**Six-axis arc welding robot arm, on a floor stand, with wire feeder and torch**

**Who needs it**
- Job shops and vehicle suppliers that weld frames and long seams in steel. They want one long-reaching robot, delivered ready to weld.

**Market**
- 1,500 a year. Middle-priced industrial equipment: cost matters, but downtime matters more.

**Performance**
- Payload 10 kg at the tool face; wrist centre reaches 2,010 mm from the first axis.
- Travel, from first axis to last: ±180°; 105° back and 155° forward; 160° up and 86° down; ±150°; 90° up and 135° down; ±210°.
- Speeds in the same order: 197, 190, 210, 410, 410 and 610°/s.
- Load moments on the last three axes: 22, 22 and 10 N m.
- Repeatability ±0.1 mm.
- Welding current 350 A at 60 % duty.

**Fits what customers have**
- Mounting face 820 mm above a concrete floor, level with the welding tables.
- Robot's foot: four M16 on a 335 mm square, as on existing risers.
- Tool face: pilot 62 h6, 6 mm proud; eight M4 on a 56 mm circle; one 4 H7 dowel hole on the same circle.
- Existing control cabinet: 200 V three-phase motor supply, 24 V for brakes, 5 V for encoders, 42 V for a wire feeder.
- Shielding gas and air through 6 mm hoses.

**Limits**
- Complete with stand and welding equipment: 520 kg at most.

**Safety and duty**
- Arms hold their position when power fails.
- If the control fails at full speed with full payload, the first three axes must still come to rest at the ends of their travel.
- Three shifts, in spatter, fume and grinding dust. Nothing may hang loose where it can catch on fixtures.
- Wear parts must be replaceable on site.

**Design reasoning**

**What the brief turns into**

The worst static case is the arm stretched out level. With estimated link masses, the shoulder carries 40 kg × 0.35 m + 35 × 0.85 + 20 × 1.35 + 5 × 1.88 + 8 (feeder) × 0.56 + 10 (payload) × 2.08 = 105 kg m, or 1,030 N m. The elbow carries about 315 N m. Swinging the upright arm at the shoulder's 2,900 N m peak puts 2,900 N m + 2.3 kN × 1.33 m = about 6 kN m on the stand's foot.

**Reach, and who carries whom**

1. *Links.* The shoulder lies 150 mm ahead of the swivel, the lower arm is 760 mm long, and the wrist centre is 1,082 forward of and 200 above the elbow: 150 + 760 + √(1,082² + 200²) = 2,010 mm.

2. *Elbow drive on the elbow.* A parallel linkage would keep this motor low, but it reaches a dead point within 180°, and the elbow needs 246°. So the motor rides on the elbow housing.

3. *Lower arm on the right side only.* A two-sided yoke needs a second bearing at each joint. The reducers' own angular contact bearings carry the tilting load, so one side is enough, and the left stays free for the motors.

4. *Iron below, aluminium above.* The base is grey iron; turret and lower arm are ductile iron. The castings from the elbow outward are A356, because mass there loads three axes or more.

**Getting wire and current to the torch**

5. *Feeder behind the elbow, cable through the arm.* A feeder on the floor would push wire through several metres of cable. Here the torch cable is 1.26 m long. Outside the arm it would catch on fixtures, so it runs through a clear 50 mm bore and an open fork. A rotary coupling in the torch leaves only the roll to twist it: 150° / 1.26 m = 119° a metre.

6. *Welding lead outside.* 350 A at 60 % is 271 A of heating current, or 2.9 A/mm² in 95 mm² of copper. This stiff lead passes the swivel in an energy chain, then climbs the right side in six clips.

**Six drives**

7. *Swivel and shoulder* use the same types of motor, input gear and 120:1 cycloidal reducer. A hollow swivel reducer would let the harness rise on the axis, but would push the motor aside and add another drive type. The motor therefore takes the axis, and the harness loops round the reducer inside the base.

8. *Roll* needs a hollow drive: a bevel pair (30:50) turns a strain wave unit (50:1) with a 56 mm bore.

9. *Bend and twist* motors sit in the fork's hump and drive by belt. A motor's 1.43 N m peak pulls 94 N at the 15.3 mm pulley radius; the belt is good for 120 N. Bend ends in a 50:1 strain wave unit, twist in spur and bevel gears.

| Axis | Needs, N m | Joint gives, rated | Motor speed at full axis speed |
|---|---|---|---|
| Swivel | acceleration only | 1,170 | 3,940 rpm |
| Shoulder | 1,030 | 1,170 | 3,800 |
| Elbow | 315 | 412 | 4,200 |
| Roll | 22 | 70 | 5,690 |
| Bend | 22 + 2.5 own weight | 25 | 5,125 |
| Twist | 10 | 15 | 4,170 |

The large motors give their short-time torque up to 4,000 rpm, the elbow's to 4,200, and the small ones run to 6,000.

10. *Elbow bolts in aluminium.* Eight M10 hold the carrier at 48 kN each. A bare head would press the A356 with 48 kN / 106 mm² = 453 MPa. A 4.76 mm steel ring spreads this to about 115 MPa. Friction holds 8 × 48 kN × 0.15 × 36 mm = 2,070 N m, twice the 1,029 N m peak.

**Stopping a full turn**

11. A fixed stop can't allow 360°: a 30 mm lug and a 26 mm post at 217 mm radius use up 15°. So the turret's lug pushes a sliding dog, which meets a steel crush tube 2° past either end. Arm and rotor carry 1,170 J; a tube folding at about 40 kN takes that in 29 of its 34 mm, if the drive is off. The dog's post then sees 40 kN × 24.6 mm / 1,577 mm³ = about 620 MPa, hence hardened 42CrMo4, which yields at about 750. Shoulder and elbow meet polyurethane buffers, also 2° past their range.

**Making 1,500 a year**

- *Links, housings and covers:* sand castings. The volume doesn't repay dies, and cores give the hollows. Long walls have 1° of draft, small covers 1.5°. Reducer seats in iron are ground, with 0.04 mm of play; the large ones in aluminium are milled, with 0.12 mm of play.
- *Shafts, flanges and sleeves:* turned, with bearing seats and seal tracks ground.
- *Input and twist gears:* 16MnCr5, hobbed and case-hardened.
- *Stand, sheet covers and brackets:* laser- or plasma-cut plate and sheet, bent where needed. Two bent channels and two plates make the pedestal.
- *Gaskets:* die-cut NBR.
- *Bought:* motors with spring-closed brakes and absolute encoders, reducers, bevel sets, bearings, belts, chain, feeder, torch, shock sensor and gas unit.

**Cables that survive the joints**

- Motor phases are single fine-stranded wires; encoder and feeder signals run in screened cables. A closed spatter sleeve covers the main bundle outside the castings.
- The wrist has its own harness, with plugs at both ends, so the main harness stays when it is changed. But it loops round the roll shaft, which must be drawn out for this.
- One small board on the base distributes encoder supply and battery backup.
- Between the base's plugs and the floor duct, the supply cables and the welding lead would hang free for some 800 mm. A guard of 1.9 mm sheet on the pedestal encloses them, and leaves room for the feeder's cable and the hoses. Its front stands 560 mm from the swivel's axis, as the energy chain turns within 435, and its sides end below the chain's anchor.

**Order of assembly**

1. Weld, level and anchor the pedestal. Fit tubes, dog and keeper to the base, and bolt it on.
2. Add the swivel reducer, the turret, and the motor with its gear.
3. Bolt both reducers to the lower arm, hang it on the turret, and add the shoulder motor.
4. Build the elbow housing with its roll drive on the bench; bolt it on through the steel ring, then add its motor.
5. Add the arm tube, then the fork with the wrist already shimmed and belted.
6. Fit board, feeder, torch and gas unit. Lay the main harness in open clamps, close them, and fit the covers.
7. Add the chain and welding lead, plug in the supply cables, and screw the cable guard on over them. Set zeros with a 6 mm gauge pin on axes 1 to 3 and marks on the rest.

For service, the swivel's two harness clamps are reached through a hatch in the turret. Three M12 bosses take lifting eyes, for one folded arm position only.

**Check against the brief**

The model that follows still lacks what is asked for below at the stops, the cable guard, the wire conduit and the tightest cable bends. All four must be put right before its release.

- Payload: met on estimated link masses; to be confirmed by weighing.
- Reach: met, 2,010 mm.
- Travel: met at the swivel and the elbow. At 105° back the lower arm passes only 1 to 2 mm above the turret's cable cover, which the castings may use up, so the shoulder is to be checked. Forward, its 155° is missed where the arm is swung to the rear: the cable guard's top edge then lies 412 mm ahead of the shoulder and 485 below it, and the lower arm meets it at about 130°, before its stop. The control must bar this corner, but can't after a fault, so guard and cables must move, or the buyer be asked to forgo it. The last three axes have no hard stops and rely on the control; their clearance at full travel is still to be worked out. Cable life at the ends is to be tested.
- Speeds: met by the motor speeds above; cycle heating to be tested.
- Wrist moments: met at roll and twist. Bend has only about 0.5 N m left for the torch cable's stiffness, so it is to be tested, and needs a larger drive if the cable takes more.
- Repeatability: to be tested.
- Mass: 476 kg estimated as drawn, with 11 kg for the cable guard and its lugs. This leaves 44 kg for the added crush tubes and the balancer with its post or beam, so it is to be added up again.
- Mounting height, foot and tool face: met, with 820 mm, M16 on 335 mm, pilot 62 mm, M4 and dowel on 56 mm.
- Cabinet supplies, gas and air hoses: met at 200, 24, 5 and 42 V and 6 mm. Whether the cabinet gives each large motor 16 A, peak 40 A, is still to be asked of the buyer.
- Welding current: conductors sized for it; temperature to be tested.
- Holding without power: brakes on all six motors; to be tested.
- Stopping after a control fault: missed at the shoulder and the elbow, and at the swivel if its drive still pushes. Stretched out at 190°/s, the arm carries ½ × 130 kg m² × (3.32 rad/s)² = about 715 J. Even squeezed flat, the two 10 mm buffers would have to bear 72 kN on 628 mm², or 114 MPa. Beyond the elbow, at 210°/s, the arm carries ½ × 31 kg m² × (3.67 rad/s)² = about 210 J, which puts 21 kN on the 491 mm² of a single buffer, or 43 MPa. Both are far too much for polyurethane. Both joints need crush tubes like the swivel's, with force and stroke worked out, which may cost room at the lugs. At 40 kN the shoulder's would fold 18 mm, or 6° at the buffers' 160 mm radius, and more with the rotor, the arm's weight and a drive that still pushes; but backward the lower arm meets the turret's cable cover even before its stop; arm or cover must be reshaped to clear the whole stroke. The swivel needs a drop test, and a folded tube must be renewed. Against a drive pushing at 2,900 N m, its tube would fold 1,170 J / (40 kN × 0.217 m − 2,900 N m) × 217 mm = 44 mm, but has 34: it must be longer, or a switch apart from the control must cut the power.
- Three-shift duty and sealing: to be tested; the reducers' life is still to be worked out.
- Nothing loose: missed at the wire conduit, which hangs free behind the feeder. It must hang from a spring balancer above the fixtures, which needs a post or beam and a trial over the full travel. The supply cables, and the welding lead below its chain, run behind the cable guard, whose front edge lies about 50 mm below the middle of the plugs. The torch cable is inside, and the rest of the welding lead in clips and chain.
- On-site replacement: to be tested. The torch cable unscrews at both ends, but the wrist harness needs the roll shaft out, and the swivel's crush tubes lie under a keeper with screws beneath the turret's rim, so the turret must be lifted off for them. The track must be made to open outward, or the buyer asked for a hoist.
- Cost: not costed.

Weak spots that stay open:
- The swivel's harness loop bends to an estimated 18 to 25 mm radius near one end, and the roll loop to about 30.
- The torch cable bends to about 44 mm at full bend, and the welding lead to about 45 at the shoulder's forward end. All four need life tests; the torch cable is a wear part. Moving cables usually get six diameters or more; these last two, at about two and three, and the signal cables and hoses in the swivel's loop, at three to five, need wider bends or slimmer cable before release.
- The turret's trough floor passes only 2 mm above the board hood, so both castings need checking there.

design.py (build123d, millimetres) builds the pieces and their assembly, and ends with product, the parts list, where each made piece names the folder of its shop programs. Its other words: bodies: what moves as one, the first standing still; joins: how the copies of a body hold; joints: a tree, each at 0 in the pose drawn; stops: copies that meet at the end of a range; loops: pins that close a linkage; couples: gears, screws, belts and cables; cables: drawn only; order: each copy with the way it comes from, and how far; show: about six seconds of the product at work; stands: false if it is held, hung or bolted down; mounted: what a wall, door or bench holds; yearly: how many are made in a year; spec: the ratings, loads, sizes and flows of such a product; drives: what moves each axis; tools: tool points with their payload; harnesses: wires and cables with their ends, holds and runs, cut to length. Part 1 of 6:

FILE: design.py
"""Six-axis arc welding robot, reach 2010 mm, payload 10 kg, on its pedestal, with wire feeder and torch.

Each link is drawn in a frame of its own: x forward, y to the robot's left, z up, with the lower arm upright and the upper arm level.
A place on a face is (u, v): (y, z) on X faces, (x, z) on Y faces, (x, y) on Z faces.
"""
from collections import namedtuple
from functools import cache
from math import acos, asin, atan2, cos, degrees, hypot, pi, radians, sin, sqrt, tan

from build123d import *


# ---------------------------------------------------------------- patterns and machined features


def polar(r, angle, at=(0, 0)):
    return at[0] + r * cos(radians(angle)), at[1] + r * sin(radians(angle))


def bolt_circle(d, count, start=0, at=(0, 0)):
    return [polar(d / 2, start + 360 * k / count, at) for k in range(count)]


def grid(us, vs):
    return [(u, v) for u in us for v in vs]


def both(size):
    return -size, size


def swung(points, angle, at=(0, 0)):
    return [polar(hypot(u, v), degrees(atan2(v, u)) + angle, at) for u, v in points]


# A feature is cut from the side that it opens to; level is the coordinate of its mouth.
Flat = namedtuple("Flat", "side level")
Bore = namedtuple("Bore", "side level d depth at fit", defaults=((0, 0), False))
Pocket = namedtuple("Pocket", "side level arcs depth")
Drilled = namedtuple("Drilled", "side level points d depth sink", defaults=(None,))
Tapped = namedtuple("Tapped", "side level points d depth")
Reamed = namedtuple("Reamed", "side level points d depth")
Slanted = namedtuple("Slanted", "hole places side", defaults=(None,))  # a hole at places that lie on none of the six sides

PITCH = {3: 0.5, 4: 0.7, 5: 0.8, 6: 1, 8: 1.25, 10: 1.5, 12: 1.75, 16: 2}
TAP_DRILL = {3: 2.5, 4: 3.3, 5: 4.2, 6: 5, 8: 6.8, 10: 8.5, 12: 10.2, 16: 14}
CLEAR = {3: 3.4, 4: 4.5, 5: 5.5, 6: 6.6, 8: 9, 10: 11, 12: 13.5, 16: 18}
CAP_HEAD = {3: (5.5, 2.5), 4: (7, 3), 5: (8.5, 4), 6: (10, 5), 8: (13, 6), 10: (16, 8), 12: (18, 10), 16: (24, 14)}
TAP_RUN_OUT = 2.5  # pitches of drilled hole under a thread
LEAD_IN = 0.5
DRAFT, LINK_DRAFT = 1.5, 1  # degrees: on covers, bosses and pockets, and on the links' long walls
SLOPE = tan(radians(LINK_DRAFT))
PLAY, MILLED_PLAY = 0.04, 0.12  # come off the diameter of a spigot in a bored and in a milled seat
WIDER = MILLED_PLAY - PLAY  # seats over 100 are ground in iron; in aluminium they are milled to a gauge, this much over a bought spigot's size
TIGHT, SNUG, SLIDING = 0.02, 0.01, 0.01  # interference of large and of small bearing seats; a bearing has one tight ring, and the other slides
SHEET, PLATE, THICK_PLATE = 1.9, 3.04, 4.76
GASKET, GASKET_GAP = 0.5, 0.4  # free and squeezed
O_RING, GROOVE_W, GROOVE_DEPTH = 2, 2.5, 1.6
SHIM = 0.3  # as drawn; the fitter picks it from 0.1 to 0.5, in steps of 0.02
ZERO_PIN, ZERO_DOT = 6, (3, 1)  # at its zero, a gauge pin passes both links of a main axis, and two drilled dots of a wrist axis face each other

# ---------------------------------------------------------------- axes

PEDESTAL_H = 820
SHOULDER = (150, 505)
LOWER_ARM_L, ROLL_Z, UPPER_ARM_L, FLANGE_X = 760, 200, 1082, 100
POSE = {"swivel": 6, "shoulder": 7, "elbow": 38, "roll": 17, "bend": 40, "twist": 90}
RANGE = {"swivel": (-180, 180), "shoulder": (-105, 155), "elbow": (-160, 86), "roll": (-150, 150), "bend": (-90, 135), "twist": (-210, 210)}  # from link to link
SPEED = {"swivel": 197, "shoulder": 190, "elbow": 210, "roll": 410, "bend": 410, "twist": 610}
PASSAGE = 50  # clear bore for the torch cable
OVERRUN = 2  # degrees from the end of a range to its stop

BASE = Pos(0, 0, PEDESTAL_H) * Rot(0, 0, 180)
TURRET = BASE * Rot(0, 0, POSE["swivel"])
LOWER = TURRET * Pos(SHOULDER[0], 0, SHOULDER[1]) * Rot(0, POSE["shoulder"], 0)
ELBOW = LOWER * Pos(0, 0, LOWER_ARM_L) * Rot(0, POSE["elbow"], 0)
UPPER = ELBOW * Pos(0, 0, ROLL_Z) * Rot(POSE["roll"], 0, 0)
FORK = UPPER * Pos(UPPER_ARM_L, 0, 0)
WRIST = FORK * Rot(0, POSE["bend"], 0)
TOOL = WRIST * Rot(POSE["twist"], 0, 0)

# ---------------------------------------------------------------- bought drives

# Two-stage cycloidal reducers; depths run from the carrier's face
Reducer = namedtuple("Reducer", "carrier body flange case_pcd case_screw carrier_pcd carrier_screw carrier_count face_ring bore pilot flange_from flange_to length module pin_circle pin throw cam")
BIG_RV = Reducer(160, 182, 221, 202, 10, 88, 12, 12, 130, 38, 6, 28, 50, 72, 1.25, 144, 6, 1.3, 26)
SMALL_RV = Reducer(116, 130, 159, 145, 6, 72, 10, 8, 92, 30, 4, 22, 40, 56, 0.9, 106, 4.5, 1, 20)
SUN_TEETH, CRANK_TEETH, RING_PINS = 18, 54, 40
CASE_SCREWS = 16  # the screws of cases and carriers are of class 12.9
BACKLASH = 0.1

# AC servo motors with brake and absolute encoder; lengths run from the flange's face
Motor = namedtuple("Motor", "side pilot pcd screw flange stator brake length shaft shaft_l")
BIG_MOTOR = Motor(130, 110, 145, 8, 12, 108, 142, 188, 22, 45)
ELBOW_MOTOR = Motor(130, 110, 145, 8, 12, 76, 106, 150, 16, 45)
ROLL_MOTOR = Motor(60, 50, 70, 5, 7, 66, 98, 122, 14, 28)
WRIST_MOTOR = Motor(40, 30, 46, 4, 7, 52, 78, 96, 8, 17)
MOTOR_KEY = {22: (6, 25), 16: (5, 20)}  # DIN 6885 width and length by shaft
KEY_START = 9
SMALL_KEY = (3, 10)
SHAFT_KEY, SHAFT_KEY_START = {14: MOTOR_KEY[16], 8: SMALL_KEY}, 6  # of the small motors

CLAMP_L, CLAMP_W, CLAMP_H, CLAMP_PITCH, CLAMP_SINK = 50, 24, 18, 36, 6  # one half of a harness clamp
CLAMP_BORE = {"Wide": 23, "Narrow": 19}  # of the rubber lining, half a millimetre under the loose bundle
Clip = namedtuple("Clip", "d reach screw width")  # a P-clip: its bore, and how far this lies from its screw
LEAD_CLIP, WELDING_CLIP = Clip(10, 11, 4, 10), Clip(15, 16, 5, 15)
Clamp = namedtuple("Clamp", "side level at way size", defaults=("Narrow",))  # way: the harness's direction in the face, degrees


def sealed_seat(side, level, d, depth, at=(0, 0)):
    """The seat of a spigot, with the groove of an O-ring round its mouth"""
    floor = level + GROOVE_DEPTH * (1 if side[0] == "-" else -1)
    return Bore(side, level, d + 2 * GROOVE_W, GROOVE_DEPTH, at), Bore(side, floor, d, depth - GROOVE_DEPTH, at, True)


def grease_way(port, wall):
    """A tapped port, and the drilled way from it through the wall."""
    return port, Drilled(*port[:3], TAP_DRILL[port.d], wall + 1)


def clamp_holes(clamp):
    return bolt_circle(CLAMP_PITCH, 2, clamp.way + 90, clamp.at)


def clamp_seat(clamp, half=27, half_width=14, r=4):
    u, v = half_width - r, half - r
    return [(*p, r) for p in swung([(-u, -v), (u, -v), (u, v), (-u, v)], clamp.way, clamp.at)]


def case_holes(rv, at=(0, 0)):
    return bolt_circle(rv.case_pcd, CASE_SCREWS, 180 / CASE_SCREWS, at)


def carrier_holes(rv, at=(0, 0)):
    return bolt_circle(rv.carrier_pcd, rv.carrier_count, 180 / rv.carrier_count, at)


def key_middle(motor):
    return SHAFT_KEY_START + SHAFT_KEY[motor.shaft][1] / 2


def motor_holes(motor, at=(0, 0), turn=0):
    return bolt_circle(motor.pcd, 4, 45 + turn, at)


# End stops: a pad on the lower arm runs squarely on to buffers, each backed by a cast lug of the next link.
# ends: the angle about `at` where a face of the pad arrives, and the way it turns; radii: of the buffers
Stop = namedtuple("Stop", "at ends span radii y d")
BUFFER_L, BUFFER_STUD, LUG_L = 10, 10, 28


def stop_lugs(stop):
    inner, outer = stop.span
    return [polygon([(*p, 3) for p in swung([(r, way * (BUFFER_L + back)) for r, back in ((inner, 0), (outer, 0), (outer, LUG_L), (inner, LUG_L))], angle, stop.at)]) for angle, way in stop.ends]


def buffer_holes(stop):
    seats = [Plane(point("Y", stop.y, *swung([(r, way * BUFFER_L)], angle, stop.at)[0]), (0, 1, 0), point("Y", 0, *polar(1, angle - 90 * way))).location for angle, way in stop.ends for r in stop.radii]
    return Slanted(Tapped("+Z", 0, [], 6, BUFFER_STUD + 2), seats)


# ---------------------------------------------------------------- pedestal

PEDESTAL_W, PEDESTAL_WALL, PEDESTAL_BEND, PEDESTAL_PLATE = 460, 6.35, 10, 25.4
FLOOR_PLATE = (500, 570)
PEDESTAL_VENT = 200
ANCHORS, ANCHOR_H = grid(both(215), both(260)), 50
JACK_SCREWS = grid(both(172), both(260))

# ---------------------------------------------------------------- base

FOOT_W, FOOT_H = 380, 22
FOOT_HOLES = grid(both(167.5), both(167.5))
TOOLING_HOLES, SPOT_FACE = grid(both(130), both(178)), 1
BASE_R, BASE_H, BASE_SEAT = 197, 163, 195
CUP_Z, CUP_INLET, GREASE_WAY = (140, 150), (-20, -60), (-80, 44)  # floor of the grease cup, its inlet, and the hose's way out
TROUGH_SECTION, GLIDE_TAPE = [(183, BASE_H), (186, 12, 20), (119, 12, 20), (114, BASE_SEAT)], 0.5  # the harness loop rolls here
BASE_SECTION = [(107, 0), (BASE_R, 0), (192, BASE_H), *TROUGH_SECTION, (85, BASE_SEAT),
                (84, CUP_Z[1], 6), (0, CUP_Z[1]), (0, CUP_Z[0]), (103, CUP_Z[0], 14)]  # drum, harness trough, reducer boss and grease cup
BOX_X, BOX_Y, BOX_H, BOX_WALL = -313, 146, 142, 12
BOX_SCREWS = grid((-BOX_Y + 7, -22, BOX_Y - 7), (8, BOX_H - 8))
LOOP_R = 155
BASE_CLAMP = Clamp("+Z", 16, (-LOOP_R, 0), 90, "Wide")
HOOD_X, HOOD_Y, HOOD_H = (-313, -255), (-70, 135), 62  # board cover on the connector box
HOOD_SEAT = BOX_H + 2
HOOD_SCREWS = [(-247, -45), (-247, 110)]
BOARD_AT, BOARD_SIZE, BOARD_T, STANDOFF = (-284, 71), (110, 42), 1.6, 8  # 3.5 clear of the cast hood
BOARD_HOLES = grid(both(50), both(16))
BOARD_WAY = (-284, -8)  # the leads go down here
BATTERY_AT, BATTERY_PITCH = (-284, -50), 35
BATTERY_SCREWS = bolt_circle(BATTERY_PITCH, 2, 0, BATTERY_AT)
BASE_EARTH = (-266, -30)
# The swivel's stop floats, as the range is a whole turn: the turret's lug pushes a dog along a covered track on to a crush tube at either end.
# Stretched out, with 10 kg and at full speed, arm and rotor carry 1170 J. A tube folds at about 40 kN, takes that in 29 mm or 8 degrees, and is then renewed
SWIVEL_LUG_W, SWIVEL_LUG_Z = 30, 150
TRACK_X, TRACK_W, TRACK_TOP, TRACK_DEPTH, TRACK_PLAY = -217, 20, BOX_H - 9, 30, 0.3
DOG_FOOT, DOG_POST, DOG_H = (70, TRACK_W), (26, 14), 60
DOG_TRAVEL = round((SWIVEL_LUG_W + DOG_POST[0]) / 2 - TRACK_X * radians(OVERRUN))
CRUSH_D, CRUSH_WALL, CRUSH_L, CRUSH_STROKE = 20, 2, 55, 34
FOLD_ROOM, COLLAR_T, COLLAR_GRIP = 30, 10, 0.4  # a rubber collar keeps each tube in the middle of the room for its folds
TRACK_END = DOG_FOOT[0] / 2 + DOG_TRAVEL + CRUSH_L
TRACK_FLOOR = TRACK_TOP - TRACK_DEPTH - TRACK_PLAY
KEEPER, KEEPER_T, KEEPER_SCREWS = (2 * TRACK_END + 8, 44), 7.94, grid(range(-48, 49, 16), both(16.5))
KEEPER_CUTS = [Drilled("+Z", KEEPER_T, KEEPER_SCREWS, CLEAR[6], KEEPER_T)]
SWIVEL_ZERO = polar(218, 149)


def track_outline(length, width, r, y=0):
    return [(TRACK_X + u * (width / 2 - r), y + v * (length / 2 - r), r) for u, v in ((1, 1), (-1, 1), (-1, -1), (1, -1))]


BASE_CUTS = [
    Flat("-Z", 0),
    Drilled("-Z", 0, FOOT_HOLES, CLEAR[16], FOOT_H),
    Drilled("-Z", 0, TOOLING_HOLES, CLEAR[6], FOOT_H),
    Drilled("+Z", FOOT_H, FOOT_HOLES, CLEAR[16], SPOT_FACE, (30, SPOT_FACE)),
    Tapped("-Z", 0, clamp_holes(BASE_CLAMP), 6, BASE_CLAMP.level + 2),
    Flat("+Z", BASE_SEAT),
    Flat("+Z", HOOD_SEAT),
    *sealed_seat("+Z", BASE_SEAT, BIG_RV.body, 24),
    Tapped("+Z", CUP_Z[1], [CUP_INLET], 6, 12),
    Tapped("+Z", BASE_SEAT, case_holes(BIG_RV), BIG_RV.case_screw, 21),
    Bore("+Z", HOOD_SEAT, 36, 16, BOARD_WAY),
    Tapped("+Z", HOOD_SEAT, [*HOOD_SCREWS, BASE_EARTH], 5, 16),
    Tapped("+Z", HOOD_SEAT, swung(BOARD_HOLES, 90, BOARD_AT) + BATTERY_SCREWS, 3, 8),
    Pocket("+Z", BOX_H, track_outline(KEEPER[0] + 1, KEEPER[1] + 1, 10), BOX_H - TRACK_TOP),
    *[Pocket("+Z", TRACK_TOP, track_outline(CRUSH_L, FOLD_ROOM, 5, y), TRACK_TOP - TRACK_FLOOR) for y in both(TRACK_END - CRUSH_L / 2)],
    Pocket("+Z", TRACK_TOP, track_outline(2 * (TRACK_END - CRUSH_L + 8), TRACK_W + TRACK_PLAY, 5), TRACK_TOP - TRACK_FLOOR),
    Tapped("+Z", TRACK_TOP, swung(KEEPER_SCREWS, 90, (TRACK_X, 0)), 6, 14),
    Reamed("+Z", BOX_H, [SWIVEL_ZERO], ZERO_PIN, 7),
    Flat("-X", BOX_X),
    Tapped("-X", BOX_X, BOX_SCREWS, 5, 11),
]

# ---------------------------------------------------------------- turret

RIM_R, RIM_Z, DRUM_R, DRUM_TOP, DECK_Z, TURRET_WALL = 228, (166, 188), 190, 222, 284, 14
SWIVEL_FACE = BASE_SEAT + BIG_RV.flange_to  # the carrier's face
BIG_GAP = 35  # from a large motor's flange to the carrier's face
BIG_GRIP, SMALL_GRIP = 17, 16  # metal under the heads of the carriers' screws
SWIVEL_MOTOR_Z, SWIVEL_MOTOR_TURN = SWIVEL_FACE + BIG_GAP, 135
MOTOR_BASE_D, MOTOR_BASE_SEAT, MOTOR_BASE_SCREWS = (174, 222), 258, bolt_circle(198, 12, 15)  # body and flange
DECK_Y, DECK_HUB_R = (-108, 135), 128
EAR_R, EAR_Y, EAR_EDGE = 131, -108, 6
FRONT_POCKET, FRONT_POCKET_Z = (60, 38), 244  # it is blind
# One bowed wall rises from the rim, leans forward as the scoop, wraps the ear, and runs down its back as a bead.
# A row: the place (x, z) of the bow's crest, the way it faces, the crest's y, the bow's radius, and the y of the wall's round lip
Bow = namedtuple("Bow", "at way crest r lip")
SCOOP_WALL, SCOOP_OVER = 17, 8  # the wall is lofted this far past the ear's flat side, and trimmed
SCOOP_ROWS = [Bow((x, z), 0, *bow) for x, z, *bow in (
    (208, 172, 0, 208, 146), (197, 194, 0, 197, 141), (194, 222, 0, 194, 139), (194, 258, 0, 194, 139), (200, 296, -3, 198, 135), (218, 338, -16, 225, 113),
    (238, 380, -32, 260, 88), (258, 422, -48, 290, 63), (274, 464, -62, 300, 39))]
CROWN_ROWS = [Bow(polar(EAR_R, way, SHOULDER), way, *bow) for way, *bow in (
    (0, -74, 290, 15), (20, -84, 260, -10), (40, -90, 220, -30), (60, -94, 180, -44), (80, -96, 150, -53), (100, -98, 130, -59), (120, -99, 120, -64), (140, -100, 120, -70), (160, -100, 120, -78))]
BACK_ROWS = [Bow(polar(run, CROWN_ROWS[-1].way + 90, CROWN_ROWS[-1].at), *CROWN_ROWS[-1][1:4], lip) for run, lip in ((50, -87), (100, -89), (150, -87), (200, -84), (250, -80), (300, -76))]
WEB_Y = (-93, -56)  # the web's hollow left face, at the back and at the scoop
LOWER_FACE = -113  # the lower arm's face at the shoulder
SHOULDER_FACE = LOWER_FACE + BIG_RV.flange_to
SHOULDER_MOTOR_Y = SHOULDER_FACE + BIG_GAP
SHOULDER_PAD, SHOULDER_PAD_Y = (80, 116), -111  # the pad's two faces on the lower arm, and its top
SHOULDER_STOP = Stop(SHOULDER, [(SHOULDER_PAD[1] - RANGE["shoulder"][0] + OVERRUN, 1), (SHOULDER_PAD[0] - RANGE["shoulder"][1] - OVERRUN, -1)], (136, 184), (149.5, 170.5), -119, 20)
SHOULDER_ZERO, ZERO_LUG_Y = 147, (-105, -79)  # above the axis
SHOULDER_DATUM = Bore("+Y", SHOULDER_FACE + BIG_GRIP, 44, BIG_GRIP + 1, SHOULDER, True)  # cut with the motor's seat; the reducer's is centred on it
MOTOR_BOSS_R = 93
EAR_SECTION = [(0, EAR_Y), (EAR_R - 9, EAR_Y), (EAR_R - 4, EAR_Y + 10), (EAR_R - 5, -54, 16), (MOTOR_BOSS_R + 0.2, -46, 6),
               (MOTOR_BOSS_R - 0.2, SHOULDER_MOTOR_Y + 3, 3), (0, SHOULDER_MOTOR_Y + 3)]
SHOULDER_VENT = Tapped("+Z", SHOULDER[1] + MOTOR_BOSS_R, [(SHOULDER[0], SHOULDER_MOTOR_Y - 8)], 6, 9)  # at the top of the motor's grease room
# Bosses for three M12 lifting eyes, two on the deck and one on the crown. With the shoulder 30 degrees back and the elbow right down,
# the centre of gravity lies in their middle, and each bears about 100 kg
EYE_BOSS_D, DECK_EYES, CROWN_EYE = 36, Tapped("+Z", DECK_Z + 14, [(-20, 114), (-70, -140)], 12, 22), Tapped("+Z", 646, [(SHOULDER[0], -62)], 12, 22)
DOG_HOLES = [polar(211, a) for a in (60, 90, 120, 134)]
TROUGH = [(-108, 132), (-178, 112), (-222, 30), (-214, -64), (-116, -252), (130, -252), (130, -214)]  # the cable cover's skirt
LID_Z = DECK_Z + 1
LID_SCREWS = [(-122, 108), (-20, -142), (-105, -230), (-200, 22)]
POST_OUTLINE = [(9, 208), (128.5, 208), (127, 293, 16), (52, 314, 30), (10.5, 287, 16)]  # carries the clamp under the shoulder loop
POST_Y = -210
LOOP_CLAMP = Clamp("+Z", 176, polar(LOOP_R, 158), 68, "Wide")  # on a shelf under the hatch
HORN_AT, HORN = polar(42, 146), (95, 92, 132, 10)  # radius, angles and width of a rib under the deck: a pulled loop wraps it, and doesn't kink at its clamp
POST_CLAMP = Clamp("-Y", POST_Y, (84, 284), 62)
HATCH, HATCH_W = (150, 222), 54.5  # both clamps are closed through it, and it travels over the whole trough while the loop is laid
PANEL_SEAT = DRUM_TOP + 3
PANEL_SCREWS = [(-45, 158), (45, 158)]
TURRET_CUTS = [
    Bore("-Z", MOTOR_BASE_SEAT - 3, MOTOR_BASE_D[1] + 2, 3),
    Bore("-Z", MOTOR_BASE_SEAT, MOTOR_BASE_D[0], DECK_Z + 1 - MOTOR_BASE_SEAT, fit=True),
    Tapped("-Z", MOTOR_BASE_SEAT, MOTOR_BASE_SCREWS, 10, 19),
    Tapped("-Z", RIM_Z[0], clamp_holes(LOOP_CLAMP), 6, 12),
    Tapped("+Z", LID_Z, LID_SCREWS, 6, 12),
    Tapped("+Z", PANEL_SEAT, PANEL_SCREWS, 8, 20),
    Tapped("-Z", RIM_Z[0], DOG_HOLES, 12, 26),
    Bore("-Y", SHOULDER_FACE - BIG_RV.pilot, BIG_RV.carrier, BIG_RV.pilot, SHOULDER, True),
    Drilled("-Y", SHOULDER_FACE, carrier_holes(BIG_RV, SHOULDER), CLEAR[12], BIG_GRIP),
    Pocket("-Y", POST_Y - 3, clamp_seat(POST_CLAMP, 32, 18, 10), 3),
    Tapped("-Y", POST_Y, clamp_holes(POST_CLAMP), 6, 14),
    Reamed("-Y", ZERO_LUG_Y[0], [polar(SHOULDER_ZERO, 90, SHOULDER)], ZERO_PIN, 28),
    Reamed("-Z", RIM_Z[0], [SWIVEL_ZERO], ZERO_PIN, 24),
    DECK_EYES,
    CROWN_EYE,
    *grease_way(SHOULDER_VENT, MOTOR_BOSS_R - BIG_MOTOR.pilot / 2),
    SHOULDER_DATUM,
    Bore("+Y", SHOULDER_MOTOR_Y + 3, 174, 3, SHOULDER),
    *sealed_seat("+Y", SHOULDER_MOTOR_Y, BIG_MOTOR.pilot, BIG_GAP - BIG_GRIP, SHOULDER),
    Tapped("+Y", SHOULDER_MOTOR_Y, motor_holes(BIG_MOTOR, SHOULDER), 8, 16),
]

# ---------------------------------------------------------------- lower arm

ELBOW_AT = (0, LOWER_ARM_L)
HUB_R, TOP_HUB_R, TOP_FACE = 120, 85, -105
ARM_SIDE = [(0, 0, HUB_R), (505, 370, -500), (505, 440, -500), (*ELBOW_AT, TOP_HUB_R), (-281, 690, -200), (271, 420, 400), (271, 150, 400)]
GUARD_Y, CHANNEL_Y, ARM_WALL, ARM_RIB = -252, -209, 8, 13
ARM_FLARE = 2  # the draft makes the flanks this much wider at the guard than ARM_SIDE
ARM_REAR = [(-131, -140), (-131, 135, 300), (-165, 385, 900), (-138, 600, 200), (-112, 700, 80), (-112, 860),
            (-149, 860), (-149, 735, 100), (GUARD_Y, 560, 90), (GUARD_Y, 130, 40), (-177, 45, 60), (-177, -140)]
ARM_ROOM = [(-149, 102, 6), (-141, 140, 10), (-173, 385, 900), (-146, 600, 60), (-133, 660, 6), (-178, 660, 6), (-201, 622, 20), (-201, 102, 6)]
CORE_HOLES, CORE_HOLE_D = [(-60, 320), (-60, 470)], 46
ARM_BOSSES = [(-151, [(-88, 395), (-32, 395)]), (-139, [(-68, 548), (-22, 548)])]  # for the user's cable clips
ELBOW_PAD, ELBOW_PAD_Y, ELBOW_ZERO = (230, 282), -84, (0, -128)  # the stop pad's two faces and its top; the gauge pin's place from the elbow
GUARD = [(-128, 156, 6), (33, 197, 6), (13, 270, 200), (4, 370, 200), (7, 502, 6), (-113, 526, 6), (-128, 450, 200)]
GUARD_SCREWS = [(-117, 175), (16, 210), (-117, 350), (-7, 350), (-108, 505), (-4, 488)]
GUARD_CLIPS = GUARD_SCREWS[0], GUARD_SCREWS[4]  # these two also hold the welding cable
ARM_CLAMPS = [Clamp("-Y", CHANNEL_Y - 3, (-48, 212), 103), Clamp("-Y", CHANNEL_Y - 3, (-58, 480), 85)]
# Each reducer has one grease port here and one on its motor's side, so that fresh grease goes right through it: the shoulder's inlet and the elbow's vent
LOWER_PLUGS = [Tapped("-Y", -177, [(-45, -45)], 6, 17), Tapped("-Y", -149, [(-32, LOWER_ARM_L + 38)], 6, 12)]
ARM_TOOLING = Drilled("-Y", CHANNEL_Y, [(x + u, z - 13) for x, z in CORE_HOLES for u in both(8)], CLEAR[6], ARM_WALL)
LOWER_ARM_CUTS = [
    Flat("-Y", GUARD_Y),
    Tapped("-Y", GUARD_Y, GUARD_SCREWS, 5, 11),
    Tapped("-Y", ARM_CLAMPS[0].level, [p for c in ARM_CLAMPS for p in clamp_holes(c)], 6, 14),
    Bore("+Y", LOWER_FACE + 3, 2 * HUB_R, 3),
    Bore("+Y", TOP_FACE + 3, 2 * TOP_HUB_R, 3, ELBOW_AT),
    *sealed_seat("+Y", LOWER_FACE, BIG_RV.body, 24),
    Tapped("+Y", LOWER_FACE, case_holes(BIG_RV), BIG_RV.case_screw, 21),
    *sealed_seat("+Y", TOP_FACE, SMALL_RV.body, 18, ELBOW_AT),
    Tapped("+Y", TOP_FACE, case_holes(SMALL_RV, ELBOW_AT), SMALL_RV.case_screw, 14),
    *[Tapped("+Y", y, points, 6, 8) for y, points in ARM_BOSSES],
    Reamed("+Y", SHOULDER_PAD_Y, [(0, SHOULDER_ZERO)], ZERO_PIN, 10),
    Reamed("+Y", ELBOW_PAD_Y, swung([ELBOW_ZERO], 0, ELBOW_AT), ZERO_PIN, 10),
    *LOWER_PLUGS,
]

# ---------------------------------------------------------------- elbow housing and roll drive

ROLL_AT = (0, ROLL_Z)
ELBOW_R, ELBOW_Y, ELBOW_TOP, ELBOW_WALL = 98, (-78, 32), 88, 8
ELBOW_HUB = [(0, ELBOW_Y[0]), (ELBOW_R - 7, ELBOW_Y[0], 3), (ELBOW_R - 0.8, -36, 200), (ELBOW_R, 0), (ELBOW_R - 0.8, ELBOW_Y[1], 8), (0, ELBOW_Y[1])]
# The neck is oval: it leaves the hub, narrows to a waist, and flares into the barrel. A row: z, its back and front, its right and left side, and how full its front right quarter is (0.55 an ellipse, 1 nearly square)
NECK_ROWS = [(-62, -20, 73, -62, 24, 0.62), (-30, -10, 104, -72, 27, 0.62), (2, 0, 136, -75, 28, 0.62), (34, 16, 171, -76, 28, 0.64),
             (66, 44, 208, -76, 28, 0.68), (98, 86, 248, -76, 32, 0.76), (130, 124, 283, -75, 50, 0.84), (162, 158, 288, -72, 64, 0.84)]
NECK_FULL = 0.88  # of its other three quarters
NECK_LAND, NECK_LAND_Y = [(16, -4, 52), (60, -2, 42), (158, 74, 36)], ELBOW_Y[1] + 1  # the flat on its left side, round the hose's hole
ELBOW_FACE = TOP_FACE + SMALL_RV.flange_to
ELBOW_GAP = 55
ELBOW_MOTOR_Y = ELBOW_FACE + ELBOW_GAP
BARREL_R, BARREL_X, LOOP_ROOM_R = 78, (143, 295), 68
JUNCTION_CORNERS, JUNCTION_Y, JUNCTION_DEPTH = [(148, 112, 36), (290, 112, 36), (290, 272, 36), (148, 272, 36)], -150, 45
JUNCTION_SCREWS = [(166, 254), (272, 254), (272, 130), (157, 190), (225, 121)]
JUNCTION_CLAMP = Clamp("-Y", JUNCTION_Y, (190, 156), 42)
MOUTH, MOUTH_SEAL_AT, MOUTH_SEAL_T = (38, 36), -44, 12  # the harness's notch in the cover, and the slit rubber block that fills it
JUNCTION_COVER_CUTS = [Flat("+Y", JUNCTION_Y), Drilled("-Y", JUNCTION_Y - JUNCTION_DEPTH, JUNCTION_SCREWS, CLEAR[5], JUNCTION_DEPTH, (9.5, 20))]
NECK_HOLE, NECK_HOLE_D = (142, 62), 40
ELBOW_STOP = Stop((0, 0), [(ELBOW_PAD[1] + RANGE["elbow"][1] + OVERRUN, 1), (ELBOW_PAD[0] + RANGE["elbow"][0] - OVERRUN, -1)], (89, 121), (105,), -93.5, 25)
NECK_PAD, NECK_PAD_Y, ZERO_FIN_T = [(122, 42), (140, 42)], ELBOW_Y[0] - 1, 14  # for the user's cable clip
NECK_SCREWS, NECK_SCREW_Y = [(120, 23), (181, 72)], ELBOW_Y[1] + 3  # they close two more of the user's holes
BARREL_PAD, BARREL_PAD_Y = [(172, ROLL_Z + z) for z in both(26)], BARREL_R + 5
BOLT_RING = (44, 100)  # steel; it spreads the carrier screws' 48 kN each over the aluminium
ELBOW_DATUM = Bore("-Y", ELBOW_FACE, 40, SMALL_GRIP + 1, fit=True)  # cut with the reducer's seat; the motor's is centred on it
ELBOW_ROOM_D, ELBOW_INLET = 104, Tapped("-Z", 7 - ELBOW_R, [(0, ELBOW_MOTOR_Y - 16)], 6, 9)  # at the bottom of the motor's grease room
ELBOW_JIG_CUTS = grease_way(ELBOW_INLET, -ELBOW_INLET.level - ELBOW_ROOM_D / 2)
TOP_PADS, TOP_PAD_Z = (172, 240), 284
FEEDER_SEAT, REAR_PAD_X = 94, -117
FEEDER_SEAT_SCREWS = grid(both(22), (-55, -25))
CLIP_POST, CLIP_POST_H = (43, -60), 30  # carries the welding cable's last clip
REAR_PAD_SCREWS = [(-25, -30), (-25, 30)]
ROLL_UNIT_D, ROLL_UNIT_FLANGE, ROLL_OUTPUT_X, ROLL_OUTPUT_D, ROLL_BORE = 126, 8, 182, 96, 56
ROLL_CASE_SCREWS = bolt_circle(141, 8)
ROLL_OUTPUT_SCREWS = bolt_circle(82, 8, -22.5)
ROLL_BEARING, RING_FLOAT = (100, 125, 13), 1  # its outer ring has this room on each side
ROLL_BEARING_X = BARREL_X[1] - ROLL_BEARING[2] - RING_FLOAT
SLEEVE_D, SLEEVE_X = 134, (ROLL_BEARING_X - RING_FLOAT, BARREL_X[1])  # the outer ring floats in a bonded steel sleeve, ground to G6
SLEEVE_GROOVE = (ROLL_BEARING[1] + 2 * GROOVE_DEPTH, ROLL_BEARING_X + 3, ROLL_BEARING_X + 3 + GROOVE_W)  # an O-ring keeps the floating ring from creeping round
ROLL_DATUM = Bore("+X", BARREL_X[1], SLEEVE_D, SLEEVE_X[1] - SLEEVE_X[0], ROLL_AT, True)  # the reducer's seat is centred on it
ROLL_BUSH, ROLL_BUSH_X, ROLL_LEAD_HOLE, BUSH_L = (8, 16), 149, (-118, 244), 16  # bore and outside; it grips the roll motor's leads
LEAD_BUSH_D, LEAD_BUSH_AT, LEAD_BUSH_Y = 20, (188, 248), -64  # the wrist leads enter the barrel here
CLIP_X, CLIP_SPACER = 271, 12  # and their loop ends on the roll shaft here
ELBOW_CUTS = [
    Flat("-Y", JUNCTION_Y),
    Tapped("-Y", JUNCTION_Y, JUNCTION_SCREWS, 5, 13),
    Tapped("-Y", JUNCTION_Y, clamp_holes(JUNCTION_CLAMP), 6, 14),
    Drilled("-Y", LEAD_BUSH_Y - 6, [LEAD_BUSH_AT], LEAD_BUSH_D, 40, (25, 6)),
    Bore("-Y", ELBOW_Y[0], 166, 9),
    Bore("-Y", ELBOW_FACE - SMALL_RV.pilot, SMALL_RV.carrier + WIDER, SMALL_RV.pilot, fit=True),
    Drilled("-Y", ELBOW_FACE, carrier_holes(SMALL_RV), CLEAR[10], SMALL_GRIP),
    ELBOW_DATUM,
    Tapped("-Y", NECK_PAD_Y, NECK_PAD, 5, 7),
    Reamed("-Y", ELBOW_Y[0], [ELBOW_ZERO], ZERO_PIN, ZERO_FIN_T + 2),
    Tapped("+Y", NECK_SCREW_Y, NECK_SCREWS, 6, 14),
    Bore("+Y", NECK_SCREW_Y, NECK_HOLE_D, ELBOW_WALL + 4, NECK_HOLE),
    Tapped("+Y", BARREL_PAD_Y, BARREL_PAD, 6, 10),
    Drilled("+Y", BARREL_R, [(BARREL_X[1] - 5, ROLL_Z)], *ZERO_DOT),
    Pocket("+Y", NECK_LAND_Y, [(*p, 24) for p in bolt_circle(126, 4, 45)], NECK_LAND_Y - ELBOW_MOTOR_Y),
    *sealed_seat("+Y", ELBOW_MOTOR_Y, ELBOW_MOTOR.pilot + WIDER, 8),
    Bore("+Y", ELBOW_MOTOR_Y - 8, ELBOW_ROOM_D, ELBOW_GAP - SMALL_GRIP - 8),
    Tapped("+Y", ELBOW_MOTOR_Y, motor_holes(ELBOW_MOTOR), 8, 16),
    Bore("-X", BARREL_X[0] - 3, 2 * BARREL_R + 2, 3, ROLL_AT),
    Bore("-X", BARREL_X[0], ROLL_UNIT_D + WIDER, 38, ROLL_AT, True),
    Tapped("-X", BARREL_X[0], swung(ROLL_CASE_SCREWS, 0, ROLL_AT), 5, 12),
    Tapped("-X", REAR_PAD_X, REAR_PAD_SCREWS, 8, 16),
    Drilled("-X", ROLL_BUSH_X - 2, [ROLL_LEAD_HOLE], ROLL_BUSH[1], BUSH_L + 6, (22, 2)),
    Flat("+X", BARREL_X[1]),
    ROLL_DATUM,
    Tapped("+Z", FEEDER_SEAT, FEEDER_SEAT_SCREWS, 8, 16),
    Tapped("+Z", FEEDER_SEAT, [CLIP_POST], 5, 11),
    Flat("+Z", TOP_PAD_Z),
    Tapped("+Z", TOP_PAD_Z, grid(TOP_PADS, both(45)), 6, 12),
]
Bevels = namedtuple("Bevels", "module teeth face shift")
BEVEL_X, BEVEL_TEETH, ROLL_RATIO = 90, (30, 50), 50
ROLL_BEVELS = Bevels(1.5, BEVEL_TEETH, 7, 0)
GEAR_CASE_X, GEAR_CASE_R, GEAR_CASE_FLANGE, ROLL_MOTOR_Y = (53, BARREL_X[0] - ROLL_UNIT_FLANGE), 50, 7, -62
GEAR_CASE_PILOT = 92
GEAR_CASE_PLUGS = Tapped("+Z", GEAR_CASE_R, [(78, 0), (112, 0)], 6, 12)  # grease inlet and vent
# The liner turns with the roll shaft and is the grease room's inner wall: a lip seal runs on its rear end, and an O-ring seals it in the flexspline
LINER_SEAL, LINER_X, LINER_GLAND = (55, 70, 8), (GEAR_CASE_X[0] - 3, 204), ROLL_OUTPUT_X - 5.8
WAVE_HUB = 66
GEAR_CASE_CUTS = [
    Flat("+X", GEAR_CASE_X[1]),
    *sealed_seat("+X", GEAR_CASE_X[1], GEAR_CASE_PILOT, 4),
    Drilled("+X", GEAR_CASE_X[1], ROLL_CASE_SCREWS, CLEAR[5], GEAR_CASE_FLANGE),
    Flat("-X", GEAR_CASE_X[0]),
    Bore("-X", GEAR_CASE_X[0], LINER_SEAL[1], LINER_SEAL[2], fit=True),
    Bore("-X", GEAR_CASE_X[0] + LINER_SEAL[2], LINER_SEAL[0] + 6, 3),
    Drilled("-X", GEAR_CASE_X[1] - GEAR_CASE_FLANGE - 3, ROLL_CASE_SCREWS, CLEAR[5], 3, (10, 3)),
    Pocket("-Y", ROLL_MOTOR_Y - 3, [(BEVEL_X + x, z, 5) for x, z in ((26, 30), (-30, 30), (-30, -30), (26, -30))], 3),
    Bore("-Y", ROLL_MOTOR_Y, ROLL_MOTOR.pilot, 33, (BEVEL_X, 0), True),
    Tapped("-Y", ROLL_MOTOR_Y, motor_holes(ROLL_MOTOR, (BEVEL_X, 0)), 5, 11),
]
ROLL_SHAFT_D, ROLL_FLANGE_D, ROLL_FLANGE_X = 64, 132, (297, 309)
ROLL_ACCESS_D, ROLL_LEAD_WAY = 12, (41, 0)  # the driver's ways to the output screws, and a like hole between two of them for the wrist leads

# ---------------------------------------------------------------- arm tube

TUBE_X, TUBE_R, TUBE_FLANGE_TO = (298, 712), 38, 332
TUBE_SCREWS = [polar(58, a + b) for a in (90, 270) for b in (-38, -20, 20, 38)]
FORK_SCREWS = [polar(66, a + b) for a in (90, 270) for b in (-42, -22, 22, 42)]
TUBE_DOWEL, FORK_DOWEL = (-58, 0), (-66, 0)
FORK_PILOT = 70
DUCT_X, DUCT_R, DUCT_Y = (374, 632), 38, 79  # the covered duct for the wrist leads
DUCT_SCREWS = grid([DUCT_X[0] + k * (DUCT_X[1] - DUCT_X[0]) / 3 for k in range(4)], both(31.5))
LEAD_WAY, DUCT_CLIP, DUCT_CLIP_Y = (52, 0), (425, LEAD_CLIP.reach), 44
TUBE_JIG_CUTS = [Tapped("+Y", DUCT_CLIP_Y, [DUCT_CLIP], 4, 8)]
TUBE_CUTS = [
    Flat("-X", TUBE_X[0]),
    Bore("-X", TUBE_X[0], ROLL_FLANGE_D, ROLL_FLANGE_X[1] - TUBE_X[0], fit=True),
    Drilled("-X", ROLL_FLANGE_X[1], TUBE_SCREWS, CLEAR[6], TUBE_FLANGE_TO - ROLL_FLANGE_X[1]),
    Reamed("-X", ROLL_FLANGE_X[1], [TUBE_DOWEL], 6, 9),
    Flat("+X", TUBE_X[1]),
    Bore("+X", TUBE_X[1], FORK_PILOT, 5, fit=True),
    Drilled("+X", TUBE_X[1], FORK_SCREWS, CLEAR[6], 13),
    Reamed("+X", TUBE_X[1], [FORK_DOWEL], 6, 8),
    Flat("+Y", DUCT_Y),
    Tapped("+Y", DUCT_Y, DUCT_SCREWS, 4, 10),
    Drilled("+Y", BARREL_R, [(TUBE_X[0] + 5, 0)], *ZERO_DOT),
]

# ---------------------------------------------------------------- fork and belt drives

FORK_X = TUBE_X[1] - UPPER_ARM_L
FORK_Y, FORK_WIDTH, FORK_RIM, COVER_WALL = (-75, 85), (-85, 95), 10, 4
FORK_GAP = (-67, 70.5)  # the cheeks stay as cast inside, 3 or more from the wrist's machined sides
FORK_SIDE = [(0, 0, 56), (-32, 156, -100), (-275, -150, 250), (-343, 75, 25), (-343, 12, 25), (-255, -143, -150)]
FORK_ROOM = [(-355, 13, 6), (-221, 13, 6), (-221, 89, 6), (-270, 95, 100), (-355, 94, 12)]  # for the two motors
FORK_COVER_SCREWS = [polar(50.5, 32), polar(50.5, -48), (-70, 56.5), (-175, 78.5), (-280, 94.5), (-357, 89), (-357, -2), (-255, 12.5), (-160, -8), (-70, -33)]
FORK_COVER_SEAT = (FORK_Y[0] - GASKET_GAP, FORK_Y[1] + GASKET_GAP)
FORK_COVER_T = FORK_WIDTH[1] - FORK_COVER_SEAT[1]
BELT_FLOOR, BELT_SEAT = (-71, 79), (-64, 74)  # right: bend, in a milled channel; left: twist, over a cast floor
BELT_PITCH, BELT_W, BELT_TEETH, PULLEY_TEETH = 3, 6, (211, 246), (32, 48)  # high-torque teeth, good for 120 N; a motor's peak pulls 94 N
PULLEY_R = [n * BELT_PITCH / (2 * pi) for n in PULLEY_TEETH]
PULLEY_W, PULLEY_HUB, PULLEY_OFF = BELT_W + 3, 3.7, 3.8  # the hub's end lies PULLEY_OFF outside the seat, and the belt 2 over the motor plate's screw heads
WRIST_MOTOR_Z = 57


def belt_centres(teeth):
    free = teeth * BELT_PITCH - pi * sum(PULLEY_R)
    return (free + sqrt(free**2 - 8 * (PULLEY_R[1] - PULLEY_R[0]) ** 2)) / 4


BELT_WAY = [180 - degrees(asin(WRIST_MOTOR_Z / belt_centres(n))) for n in BELT_TEETH]
WRIST_MOTORS = [polar(belt_centres(n), way) for n, way in zip(BELT_TEETH, BELT_WAY)]
BELT_ROOMS, BELT_RELIEF = [[(0, 0, 27), (*motor, 21)] for motor in WRIST_MOTORS], 6.6  # milled into the covers, 3 clear of the belts
FORK_COVER_CUTS = [[Flat(inner, seat), Pocket(inner, seat, room, BELT_RELIEF), Drilled(outer, top, FORK_COVER_SCREWS, CLEAR[4], FORK_COVER_T, (8, 6))]
                   for inner, outer, seat, top, room in zip(("+Y", "-Y"), ("-Y", "+Y"), FORK_COVER_SEAT, FORK_WIDTH, BELT_ROOMS)]
MOTOR_PLATE, BELT_TAKE_UP = (72, 42), 3
MOTOR_PLATE_SLOTS = [(u, v) for u, spread in zip(both(29.5), (8, 14)) for v in both(spread)]  # the front pair is reached between the belt's strands
BEND_UNIT_D, BEND_FLANGE, BEND_OUTPUT_D, BEND_OUTPUT_Y, BEND_RATIO = 70, (88, 5), 50, -35, 50
BEND_BOSS_D, BEND_BOSS_Y = 108, -55
BEND_UNIT_PCD = 80
BEND_UNIT_SCREWS = bolt_circle(BEND_UNIT_PCD, 6, BELT_WAY[0])
BEND_OUTPUT_SCREWS, BEND_FACE_RING = bolt_circle(32, 8, 22.5), 40  # the screws go in with thread sealant, inside the ring
# Under the fork's cover, grease goes in beside the output bearing, through the teeth and the wave generator, and out at the vent
BEND_PORT_R, BEND_PORT_TOP = 33, 9
BEND_PORTS = Tapped("+Z", BEND_PORT_TOP, grid([0], both(BEND_PORT_R)), 6, BEND_PORT_TOP - BEND_FLANGE[1] / 2)  # vent and inlet
TRUNNION_FLANGE, TRUNNION_SEAT = (70, 4), 76.5
TRUNNION_PCD = 60
TRUNNION_SCREWS = bolt_circle(TRUNNION_PCD, 4, BELT_WAY[1])
BEND_BEARING, DRIVE_BEARING, TWIST_BEARING, TWIST_SEAL = (30, 42, 7), (10, 19, 5), (60, 90, 13), (80, 100, 10)
PINION_BEARING, COVER_BEARING, DRIVE_SEAL, TAIL_SEAL = (10, 26, 8), (10, 19, 5), (12, 22, 7), (55, 63, 5)
BEND_DATUM = Bore("-Y", BELT_SEAT[0], BEND_UNIT_D, BEND_BOSS_Y - BELT_SEAT[0] + 1, fit=True)  # the trunnion's seat is centred on it
FORK_TOP_SCREWS, FORK_TOP_Z = [(-166, -64), (-166, 68)], 85  # they close the holes for a cable guide
INDEX_X, INDEX_Y = 58, 77.5  # the oval pad on the left cheek's nose, with the bend's zero between two screws
INDEX_SCREWS = grid([INDEX_Y], both(16))
FORK_JIG_CUTS = [Tapped("+Z", FORK_TOP_Z, FORK_TOP_SCREWS, 5, 9), Tapped("+X", INDEX_X, INDEX_SCREWS, 4, 7.5), Drilled("+X", INDEX_X, [(INDEX_Y, 0)], *ZERO_DOT)]


def plate_seat(k, half_length, half_width, r):
    corners = [(half_length - r, half_width - r), (r - half_length, half_width - r), (r - half_length, r - half_width), (half_length - r, r - half_width)]
    return [(*p, r) for p in swung(corners, BELT_WAY[k], WRIST_MOTORS[k])]


FORK_CUTS = [
    Flat("-Y", FORK_Y[0]),
    Pocket("-Y", FORK_Y[0], BELT_ROOMS[0], BELT_FLOOR[0] - FORK_Y[0]),
    Bore("-Y", FORK_Y[0], BEND_FLANGE[0] + 2, BELT_SEAT[0] - FORK_Y[0]),
    BEND_DATUM,
    Pocket("-Y", FORK_Y[0], plate_seat(0, 38, 23, 5), BELT_SEAT[0] - FORK_Y[0]),
    Tapped("-Y", FORK_Y[0], FORK_COVER_SCREWS, 4, 11),
    Tapped("-Y", BELT_SEAT[0], BEND_UNIT_SCREWS + swung(MOTOR_PLATE_SLOTS, BELT_WAY[0], WRIST_MOTORS[0]), 4, 11),
    Flat("+Y", FORK_Y[1]),
    Bore("+Y", BELT_FLOOR[1], TRUNNION_FLANGE[0] + 2, BELT_FLOOR[1] - TRUNNION_SEAT),
    Bore("+Y", TRUNNION_SEAT, BEND_BEARING[0] + 4, TRUNNION_SEAT - FORK_GAP[1] + 2, fit=True),
    Pocket("+Y", FORK_Y[1], plate_seat(1, 38, 23, 5), FORK_Y[1] - BELT_SEAT[1]),
    Tapped("+Y", FORK_Y[1], FORK_COVER_SCREWS, 4, 11),
    Tapped("+Y", TRUNNION_SEAT, TRUNNION_SCREWS, 4, 11),
    Tapped("+Y", BELT_SEAT[1], swung(MOTOR_PLATE_SLOTS, BELT_WAY[1], WRIST_MOTORS[1]), 4, 11),
    Flat("-X", FORK_X),
    Bore("-X", FORK_X, FORK_PILOT, 5, fit=True),
    Tapped("-X", FORK_X, FORK_SCREWS, 6, 14),
    Reamed("-X", FORK_X, [FORK_DOWEL], 6, 9),
]

# ---------------------------------------------------------------- wrist

HEAD_W, HEAD_R, HEAD_X, CAP_X = 128, 68, (38, 79), FLANGE_X - 6
HEAD_SCREWS = grid(both(50), both(50))
WRIST_EAR_R, WRIST_Y, WRIST_SLOT, GEAR_COVER_T = 50, (-52, 59), (26, 34), 8
WRIST_FLARE = 0.9  # the draft makes the ears this much higher in the middle plane
SPUR_MODULE, SPUR_TEETH, SPUR_Y = 0.8, (20, 80), (52, 58)
TWIST_BEVELS = Bevels(1, (12, 82), 7.5, 0.35)  # their cones meet on the tool's axis
PINION_AT = (SPUR_MODULE * sum(SPUR_TEETH) / 2, 0)
PRELOAD_GAP = 1  # of the wave spring that holds the pinion's bearings down on their shim
GEAR_ROOM_Y = SPUR_Y[0] - 1
GEAR_COVER_X = 78
GEAR_COVER_SCREWS = [(-38, 0), (-5, 40), (-5, -40), (68, 35), (68, -35)]
GEAR_COVER_DOWELS = [(-26, -28), (24, 40)]
TWIST_ROLLERS = (74.2, 4.9)  # circle and diameter

TWIST_BEARING_X = HEAD_X[1] + 2 - TWIST_BEARING[2]
SHAFT_BEARING = (12, 28, 8)
FLANGE_PILOT, FLANGE_PCD = 62, 56
FLANGE_HOLES, FLANGE_DOWEL = bolt_circle(FLANGE_PCD, 8, 22.5), polar(FLANGE_PCD / 2, 90)
RING_ROOM_X, RING_ROOM_D, TWIST_SEAT_X, CAP_PINCH = 43.5, 83, TWIST_BEARING_X - SHIM, 0.04
# Grease goes in at the gear cover, through the spur gears' room and a drilled way to the bevel gears and the roller bearing, and out on top
WRIST_VENT = Tapped("+Z", HEAD_W / 2, [(61, -16)], 6, 8)
WRIST_TOP_SCREWS = Tapped("+Z", WRIST_EAR_R, [(36, 42), (11, -32)], 5, 10)  # one in each ear; they close the holes for a cable guide
WRIST_JIG_CUTS = [WRIST_VENT, Drilled(*WRIST_VENT[:3], 4, 28), WRIST_TOP_SCREWS]
WRIST_DATUM = Reamed("+Y", WRIST_Y[1], GEAR_COVER_DOWELS, 4, 6)  # with the gear cover's face, these holes place every seat of the wrist
WRIST_CUTS = [
    Flat("+X", HEAD_X[1]),
    Bore("+X", HEAD_X[1], TWIST_BEARING[1], HEAD_X[1] - TWIST_SEAT_X, fit=True),
    Bore("+X", TWIST_SEAT_X, RING_ROOM_D, TWIST_SEAT_X - RING_ROOM_X),
    Bore("+X", RING_ROOM_X, *TAIL_SEAL[1:], fit=True),
    Bore("+X", RING_ROOM_X - TAIL_SEAL[2], TAIL_SEAL[0] + 1, 5.5),
    Tapped("+X", HEAD_X[1], HEAD_SCREWS, 5, 12),
    Flat("+Y", WRIST_Y[1]),
    Pocket("+Y", WRIST_Y[1], [(0, 0, 19), (*PINION_AT, 33.6)], WRIST_Y[1] - GEAR_ROOM_Y),
    Bore("+Y", GEAR_ROOM_Y, SHAFT_BEARING[1] - SNUG, SHAFT_BEARING[2], fit=True),
    Bore("+Y", GEAR_ROOM_Y - SHAFT_BEARING[2], 24, 1),
    Bore("+Y", GEAR_ROOM_Y, PINION_BEARING[1] + SLIDING, PINION_BEARING[2] + SHIM, PINION_AT, True),
    Bore("+Y", GEAR_ROOM_Y - PINION_BEARING[2] - SHIM, 16, 9.8, PINION_AT),
    Drilled("+Y", GEAR_ROOM_Y, [(61, -16)], 6, 15),
    Tapped("+Y", WRIST_Y[1], GEAR_COVER_SCREWS, 4, 10),
    WRIST_DATUM,
    Flat("-Y", -HEAD_W / 2),
    Bore("-Y", -HEAD_W / 2, BEND_BOSS_D + 6, WRIST_Y[0] + HEAD_W / 2),
    Bore("-Y", WRIST_Y[0], BEND_UNIT_D + 2, BEND_OUTPUT_Y - 2 - WRIST_Y[0]),
    Bore("-Y", BEND_OUTPUT_Y - 2, BEND_OUTPUT_D, 2, fit=True),
    Tapped("-Y", BEND_OUTPUT_Y, BEND_OUTPUT_SCREWS, 5, 11),
]
GEAR_COVER_Y = WRIST_Y[1] + GEAR_COVER_T
WRIST_PLUGS = Tapped("+Y", GEAR_COVER_Y, [(61, 16)], 6, GEAR_COVER_T + 4.5)  # grease inlet, clear of the fork's nose
GEAR_COVER_DATUM = Reamed("+Y", GEAR_COVER_Y, GEAR_COVER_DOWELS, 4, GEAR_COVER_T + 4)  # cut with the bend bearing's seat
GEAR_COVER_CUTS = [
    Flat("-Y", WRIST_Y[1]),
    Bore("-Y", WRIST_Y[1], COVER_BEARING[1] + SLIDING, COVER_BEARING[2] + PRELOAD_GAP, PINION_AT, True),
    Flat("+Y", GEAR_COVER_Y),
    GEAR_COVER_DATUM,
    Bore("+Y", GEAR_COVER_Y, BEND_BEARING[1] - SNUG, BEND_BEARING[2], fit=True),
    Bore("+Y", GEAR_COVER_Y - BEND_BEARING[2], 38, 2),
    Drilled("+Y", GEAR_COVER_Y, GEAR_COVER_SCREWS, CLEAR[4], GEAR_COVER_T, (8, 4.4)),
    Drilled("+Y", GEAR_COVER_Y, [(FORK_SIDE[0][2] + 4, 0)], *ZERO_DOT),
    WRIST_PLUGS,
]
CAP_CUTS = [
    Flat("-X", HEAD_X[1]),
    Bore("-X", HEAD_X[1], TWIST_BEARING[1] + 2 * GROOVE_W, GROOVE_DEPTH),
    Bore("-X", HEAD_X[1] + GROOVE_DEPTH, TWIST_BEARING[1] + 0.2, 2 + SHIM - CAP_PINCH - GROOVE_DEPTH),  # it clamps the bearing's split outer ring through a shim, picked to the measured gap
    Flat("+X", CAP_X),
    Bore("+X", CAP_X, TWIST_SEAL[1], TWIST_SEAL[2], fit=True),
    Bore("+X", CAP_X - TWIST_SEAL[2], TWIST_SEAL[0] + 2, 4),
    Drilled("+X", CAP_X, HEAD_SCREWS, CLEAR[5], CAP_X - HEAD_X[1], (10, 5)),
    Drilled("+X", CAP_X, [(0, TWIST_SEAL[1] / 2 + 5)], *ZERO_DOT),  # the flange's dowel faces it
]

# ---------------------------------------------------------------- turned pieces: outside and inside as steps (diameter, from, to) along z

Turned = namedtuple("Turned", "outside inside")
ROLL_SHAFT = Turned(
    [(ROLL_SHAFT_D - PLAY, ROLL_OUTPUT_X - 3, ROLL_OUTPUT_X), (ROLL_OUTPUT_D, ROLL_OUTPUT_X, 190), (ROLL_SHAFT_D, 190, 278),
     (ROLL_BEARING[0] + TIGHT, 278, BARREL_X[1] - 1), (106, BARREL_X[1] - 1, ROLL_FLANGE_X[0]), (ROLL_FLANGE_D - MILLED_PLAY, *ROLL_FLANGE_X)],
    [(LINER_SEAL[0], ROLL_OUTPUT_X - 3, LINER_X[1]), (PASSAGE + 3, LINER_X[1], ROLL_FLANGE_X[1])])
ROLL_SHAFT_CUTS = [
    Drilled("+Z", ROLL_FLANGE_X[1], [*ROLL_OUTPUT_SCREWS, ROLL_LEAD_WAY], ROLL_ACCESS_D, 31),
    Tapped("+Z", ROLL_FLANGE_X[1], TUBE_SCREWS, 6, 14),
    Reamed("+Z", ROLL_FLANGE_X[1], [TUBE_DOWEL], 6, 8),
    Drilled("-Z", ROLL_OUTPUT_X, ROLL_OUTPUT_SCREWS, CLEAR[6], 8),
    Tapped("-Y", -ROLL_SHAFT_D / 2, [(0, CLIP_X - LEAD_CLIP.reach)], 4, 8),
]
MOTOR_BASE = Turned(  # carries the swivel motor on the reducer's carrier
    [(MOTOR_BASE_D[1], SWIVEL_FACE - BIG_RV.pilot, MOTOR_BASE_SEAT), (MOTOR_BASE_D[0] - MILLED_PLAY, MOTOR_BASE_SEAT, SWIVEL_MOTOR_Z)],
    [(BIG_RV.carrier, SWIVEL_FACE - BIG_RV.pilot, SWIVEL_FACE), (44, SWIVEL_FACE, SWIVEL_FACE + BIG_GRIP), (BIG_MOTOR.pilot, SWIVEL_FACE + BIG_GRIP, SWIVEL_MOTOR_Z - GROOVE_DEPTH),
     (BIG_MOTOR.pilot + 2 * GROOVE_W, SWIVEL_MOTOR_Z - GROOVE_DEPTH, SWIVEL_MOTOR_Z)])
SWIVEL_VENT = Tapped("+Z", SWIVEL_MOTOR_Z, [(0, 72)], 6, 8)  # beside the motor; a plugged cross hole leads to the grease room
SWIVEL_VENT_WAY = [kind("+Y", MOTOR_BASE_D[0] / 2, [(0, SWIVEL_MOTOR_Z - 11)], d, depth) for kind, d, depth in ((Tapped, 6, 9), (Drilled, 4, 35))]
MOTOR_BASE_CUTS = [
    Drilled("-Z", SWIVEL_FACE, swung(carrier_holes(BIG_RV), -SWIVEL_MOTOR_TURN), CLEAR[12], BIG_GRIP),
    Drilled("-Z", SWIVEL_FACE - BIG_RV.pilot, swung(MOTOR_BASE_SCREWS, -SWIVEL_MOTOR_TURN), CLEAR[10], 19, (18, 10)),
    Tapped("+Z", SWIVEL_MOTOR_Z, motor_holes(BIG_MOTOR), 8, 16),
    SWIVEL_VENT,
]


def input_gear_steps(rv, motor, gap, screw):
    """z runs from the motor's flange toward the reducer; the neck lets the hob run out"""
    teeth, hub = gap + rv.length + 1, gap + rv.length - 19
    return Turned([(rv.bore - 4, 6, hub), (round(rv.module * (SUN_TEETH - 3)), hub, teeth), (rv.module * (SUN_TEETH + 2), teeth, teeth + 12)],
                  [(motor.shaft, 6, motor.shaft_l + 3), (12, motor.shaft_l + 3, hub - 6), (CLEAR[screw], hub - 6, teeth + 12)])


BIG_INPUT, SMALL_INPUT = input_gear_steps(BIG_RV, BIG_MOTOR, BIG_GAP, 6), input_gear_steps(SMALL_RV, ELBOW_MOTOR, ELBOW_GAP, 5)
TRUNNION_Y = (GEAR_COVER_Y - BEND_BEARING[2], TRUNNION_SEAT + TRUNNION_FLANGE[1])
DRIVE_BEARING_Y = TRUNNION_Y[0] + DRIVE_SEAL[2] + 3
CIRCLIP_GROOVE = (20, DRIVE_BEARING_Y + DRIVE_BEARING[2], DRIVE_BEARING_Y + DRIVE_BEARING[2] + 1.1)  # DIN 472, for a bore of 19
